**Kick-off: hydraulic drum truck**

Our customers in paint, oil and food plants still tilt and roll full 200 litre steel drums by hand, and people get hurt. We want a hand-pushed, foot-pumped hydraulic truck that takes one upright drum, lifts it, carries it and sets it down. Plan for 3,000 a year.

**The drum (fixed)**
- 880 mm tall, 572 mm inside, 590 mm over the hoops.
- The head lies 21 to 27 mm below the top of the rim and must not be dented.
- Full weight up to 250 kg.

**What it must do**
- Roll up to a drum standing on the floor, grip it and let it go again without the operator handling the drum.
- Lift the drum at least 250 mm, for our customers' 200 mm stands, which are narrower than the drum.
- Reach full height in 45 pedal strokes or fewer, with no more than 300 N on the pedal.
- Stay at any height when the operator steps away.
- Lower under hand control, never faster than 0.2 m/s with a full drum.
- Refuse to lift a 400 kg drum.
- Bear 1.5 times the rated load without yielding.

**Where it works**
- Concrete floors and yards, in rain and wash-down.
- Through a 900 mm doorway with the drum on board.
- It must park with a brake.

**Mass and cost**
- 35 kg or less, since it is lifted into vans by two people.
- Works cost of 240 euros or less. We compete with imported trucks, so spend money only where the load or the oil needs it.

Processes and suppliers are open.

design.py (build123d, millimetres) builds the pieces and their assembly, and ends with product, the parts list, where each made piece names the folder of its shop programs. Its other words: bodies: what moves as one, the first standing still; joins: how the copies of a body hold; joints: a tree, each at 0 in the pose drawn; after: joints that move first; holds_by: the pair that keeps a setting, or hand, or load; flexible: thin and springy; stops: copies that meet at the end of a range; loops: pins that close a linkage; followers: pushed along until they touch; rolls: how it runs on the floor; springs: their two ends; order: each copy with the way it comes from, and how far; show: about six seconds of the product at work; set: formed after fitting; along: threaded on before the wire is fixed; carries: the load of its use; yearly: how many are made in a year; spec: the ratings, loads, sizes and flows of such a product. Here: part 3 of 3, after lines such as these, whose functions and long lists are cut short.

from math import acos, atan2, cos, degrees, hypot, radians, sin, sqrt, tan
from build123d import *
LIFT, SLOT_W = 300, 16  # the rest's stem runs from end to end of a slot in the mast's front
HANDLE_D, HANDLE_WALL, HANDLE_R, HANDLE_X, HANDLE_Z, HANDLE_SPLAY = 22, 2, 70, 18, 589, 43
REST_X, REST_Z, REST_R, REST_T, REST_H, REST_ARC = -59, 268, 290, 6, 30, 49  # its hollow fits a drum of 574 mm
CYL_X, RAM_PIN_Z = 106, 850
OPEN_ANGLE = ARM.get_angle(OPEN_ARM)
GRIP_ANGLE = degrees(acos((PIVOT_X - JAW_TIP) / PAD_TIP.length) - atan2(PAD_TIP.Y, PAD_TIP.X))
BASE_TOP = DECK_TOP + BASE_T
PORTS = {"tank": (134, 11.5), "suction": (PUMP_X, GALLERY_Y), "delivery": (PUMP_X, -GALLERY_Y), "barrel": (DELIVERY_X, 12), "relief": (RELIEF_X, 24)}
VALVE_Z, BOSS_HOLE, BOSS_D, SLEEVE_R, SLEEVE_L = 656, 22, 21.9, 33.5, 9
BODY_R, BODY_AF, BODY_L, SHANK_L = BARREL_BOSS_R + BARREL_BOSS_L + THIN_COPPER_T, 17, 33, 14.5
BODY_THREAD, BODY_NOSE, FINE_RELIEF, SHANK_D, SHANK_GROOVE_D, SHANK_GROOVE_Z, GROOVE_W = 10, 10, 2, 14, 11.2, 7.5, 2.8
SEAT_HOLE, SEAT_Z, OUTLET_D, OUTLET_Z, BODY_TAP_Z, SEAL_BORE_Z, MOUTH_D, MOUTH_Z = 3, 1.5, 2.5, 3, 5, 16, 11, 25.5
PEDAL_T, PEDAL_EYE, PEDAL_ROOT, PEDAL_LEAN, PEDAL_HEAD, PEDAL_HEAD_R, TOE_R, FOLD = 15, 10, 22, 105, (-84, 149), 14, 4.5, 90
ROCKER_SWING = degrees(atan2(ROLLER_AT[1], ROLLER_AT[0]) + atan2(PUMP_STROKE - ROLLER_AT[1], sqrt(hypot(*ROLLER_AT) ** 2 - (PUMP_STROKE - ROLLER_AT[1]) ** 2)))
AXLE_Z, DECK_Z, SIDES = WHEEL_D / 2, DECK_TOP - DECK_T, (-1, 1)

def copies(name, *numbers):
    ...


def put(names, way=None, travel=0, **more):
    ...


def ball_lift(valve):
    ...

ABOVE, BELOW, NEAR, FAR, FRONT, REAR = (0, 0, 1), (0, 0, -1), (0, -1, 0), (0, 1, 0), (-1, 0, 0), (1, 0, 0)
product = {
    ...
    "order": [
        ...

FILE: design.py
        {"group": "beak", "steps": [put("Beak-1"), put("Nose pad-1", FRONT, 20)]}, put("@beak", ABOVE, 70),
        put("Pivot screw-1", NEAR, 50), put("Pivot washer-1", FAR, 20), put("Pivot nut-1", FAR, 20),
        put("Link plate-1", NEAR, 20), put("Link plate-2", FAR, 20),
        put(copies("Link bolt", 1, 2), FAR, 45), put(copies("Lock nut", 1, 2), NEAR, 20),
        *[put(f"Grip-{n}", (cos(radians(HANDLE_SPLAY)), side * sin(radians(HANDLE_SPLAY)), 0), 110) for n, side in enumerate(SIDES, 1)],
        put(copies("Leg plug", 1, 2), FRONT, 20),
    ],

    "show": [{"move": {"lift": lift, "grip": grip, **move}, "seconds": seconds} for lift, grip, move, seconds in (
        (0, 0, {"unfold": FOLD}, 0.6),
        *[(lift, GRIP_ANGLE, {"pump": pump}, 0.4) for lift in (0, LIFT / 2, LIFT) for pump in (ROCKER_SWING, 0)],
        (LIFT, GRIP_ANGLE, {"roll": 300}, 1), (LIFT, GRIP_ANGLE, {"release": 360}, 0.5), (0, GRIP_ANGLE, {}, 1), (0, -OPEN_ANGLE, {"unfold": 0}, 0.6))],
    "carries": [{"on": ["Jaw plate-1"], "newtons": 2450}],  # the drum's weight lies 287 mm ahead of the jaw; its couple stands under loads
    "spec": {
        "size": [800, 800, 960],
        "loads": [{"in": "Barrel-1", "bar": 60}, {"in": "Pump barrel-1", "bar": 60}, {"joint": "pump", "newtons": 300},
                  {"on": "Drum rest-1", "newtons": 1180, "way": REAR, "at": (REST_X, 0, REST_Z)}, {"on": "Jaw plate-1", "newtons": 1180, "way": FRONT}],
        "flows": [
            {"of": "oil", "bar": 60, "in": (CYL_X + BODY_R - BODY_NOSE + 1, 0, VALVE_Z), "out": (CYL_X + BODY_R + OUTLET_Z, 0, VALVE_Z - SHANK_D / 2 + 1),
             "open": {"release": 360}, "shut": {"release": 0}},
            *[{"of": "oil", "bar": 60, "in": (*PORTS[a], BASE_TOP - 3), "out": (*PORTS[b], BASE_TOP - 3), "open": {v: ball_lift(v)}, "shut": {v: 0}}
              for v, a, b in (("suction", "tank", "suction"), ("delivery", "delivery", "barrel"), ("relief", "delivery", "relief"))]],
    },
}
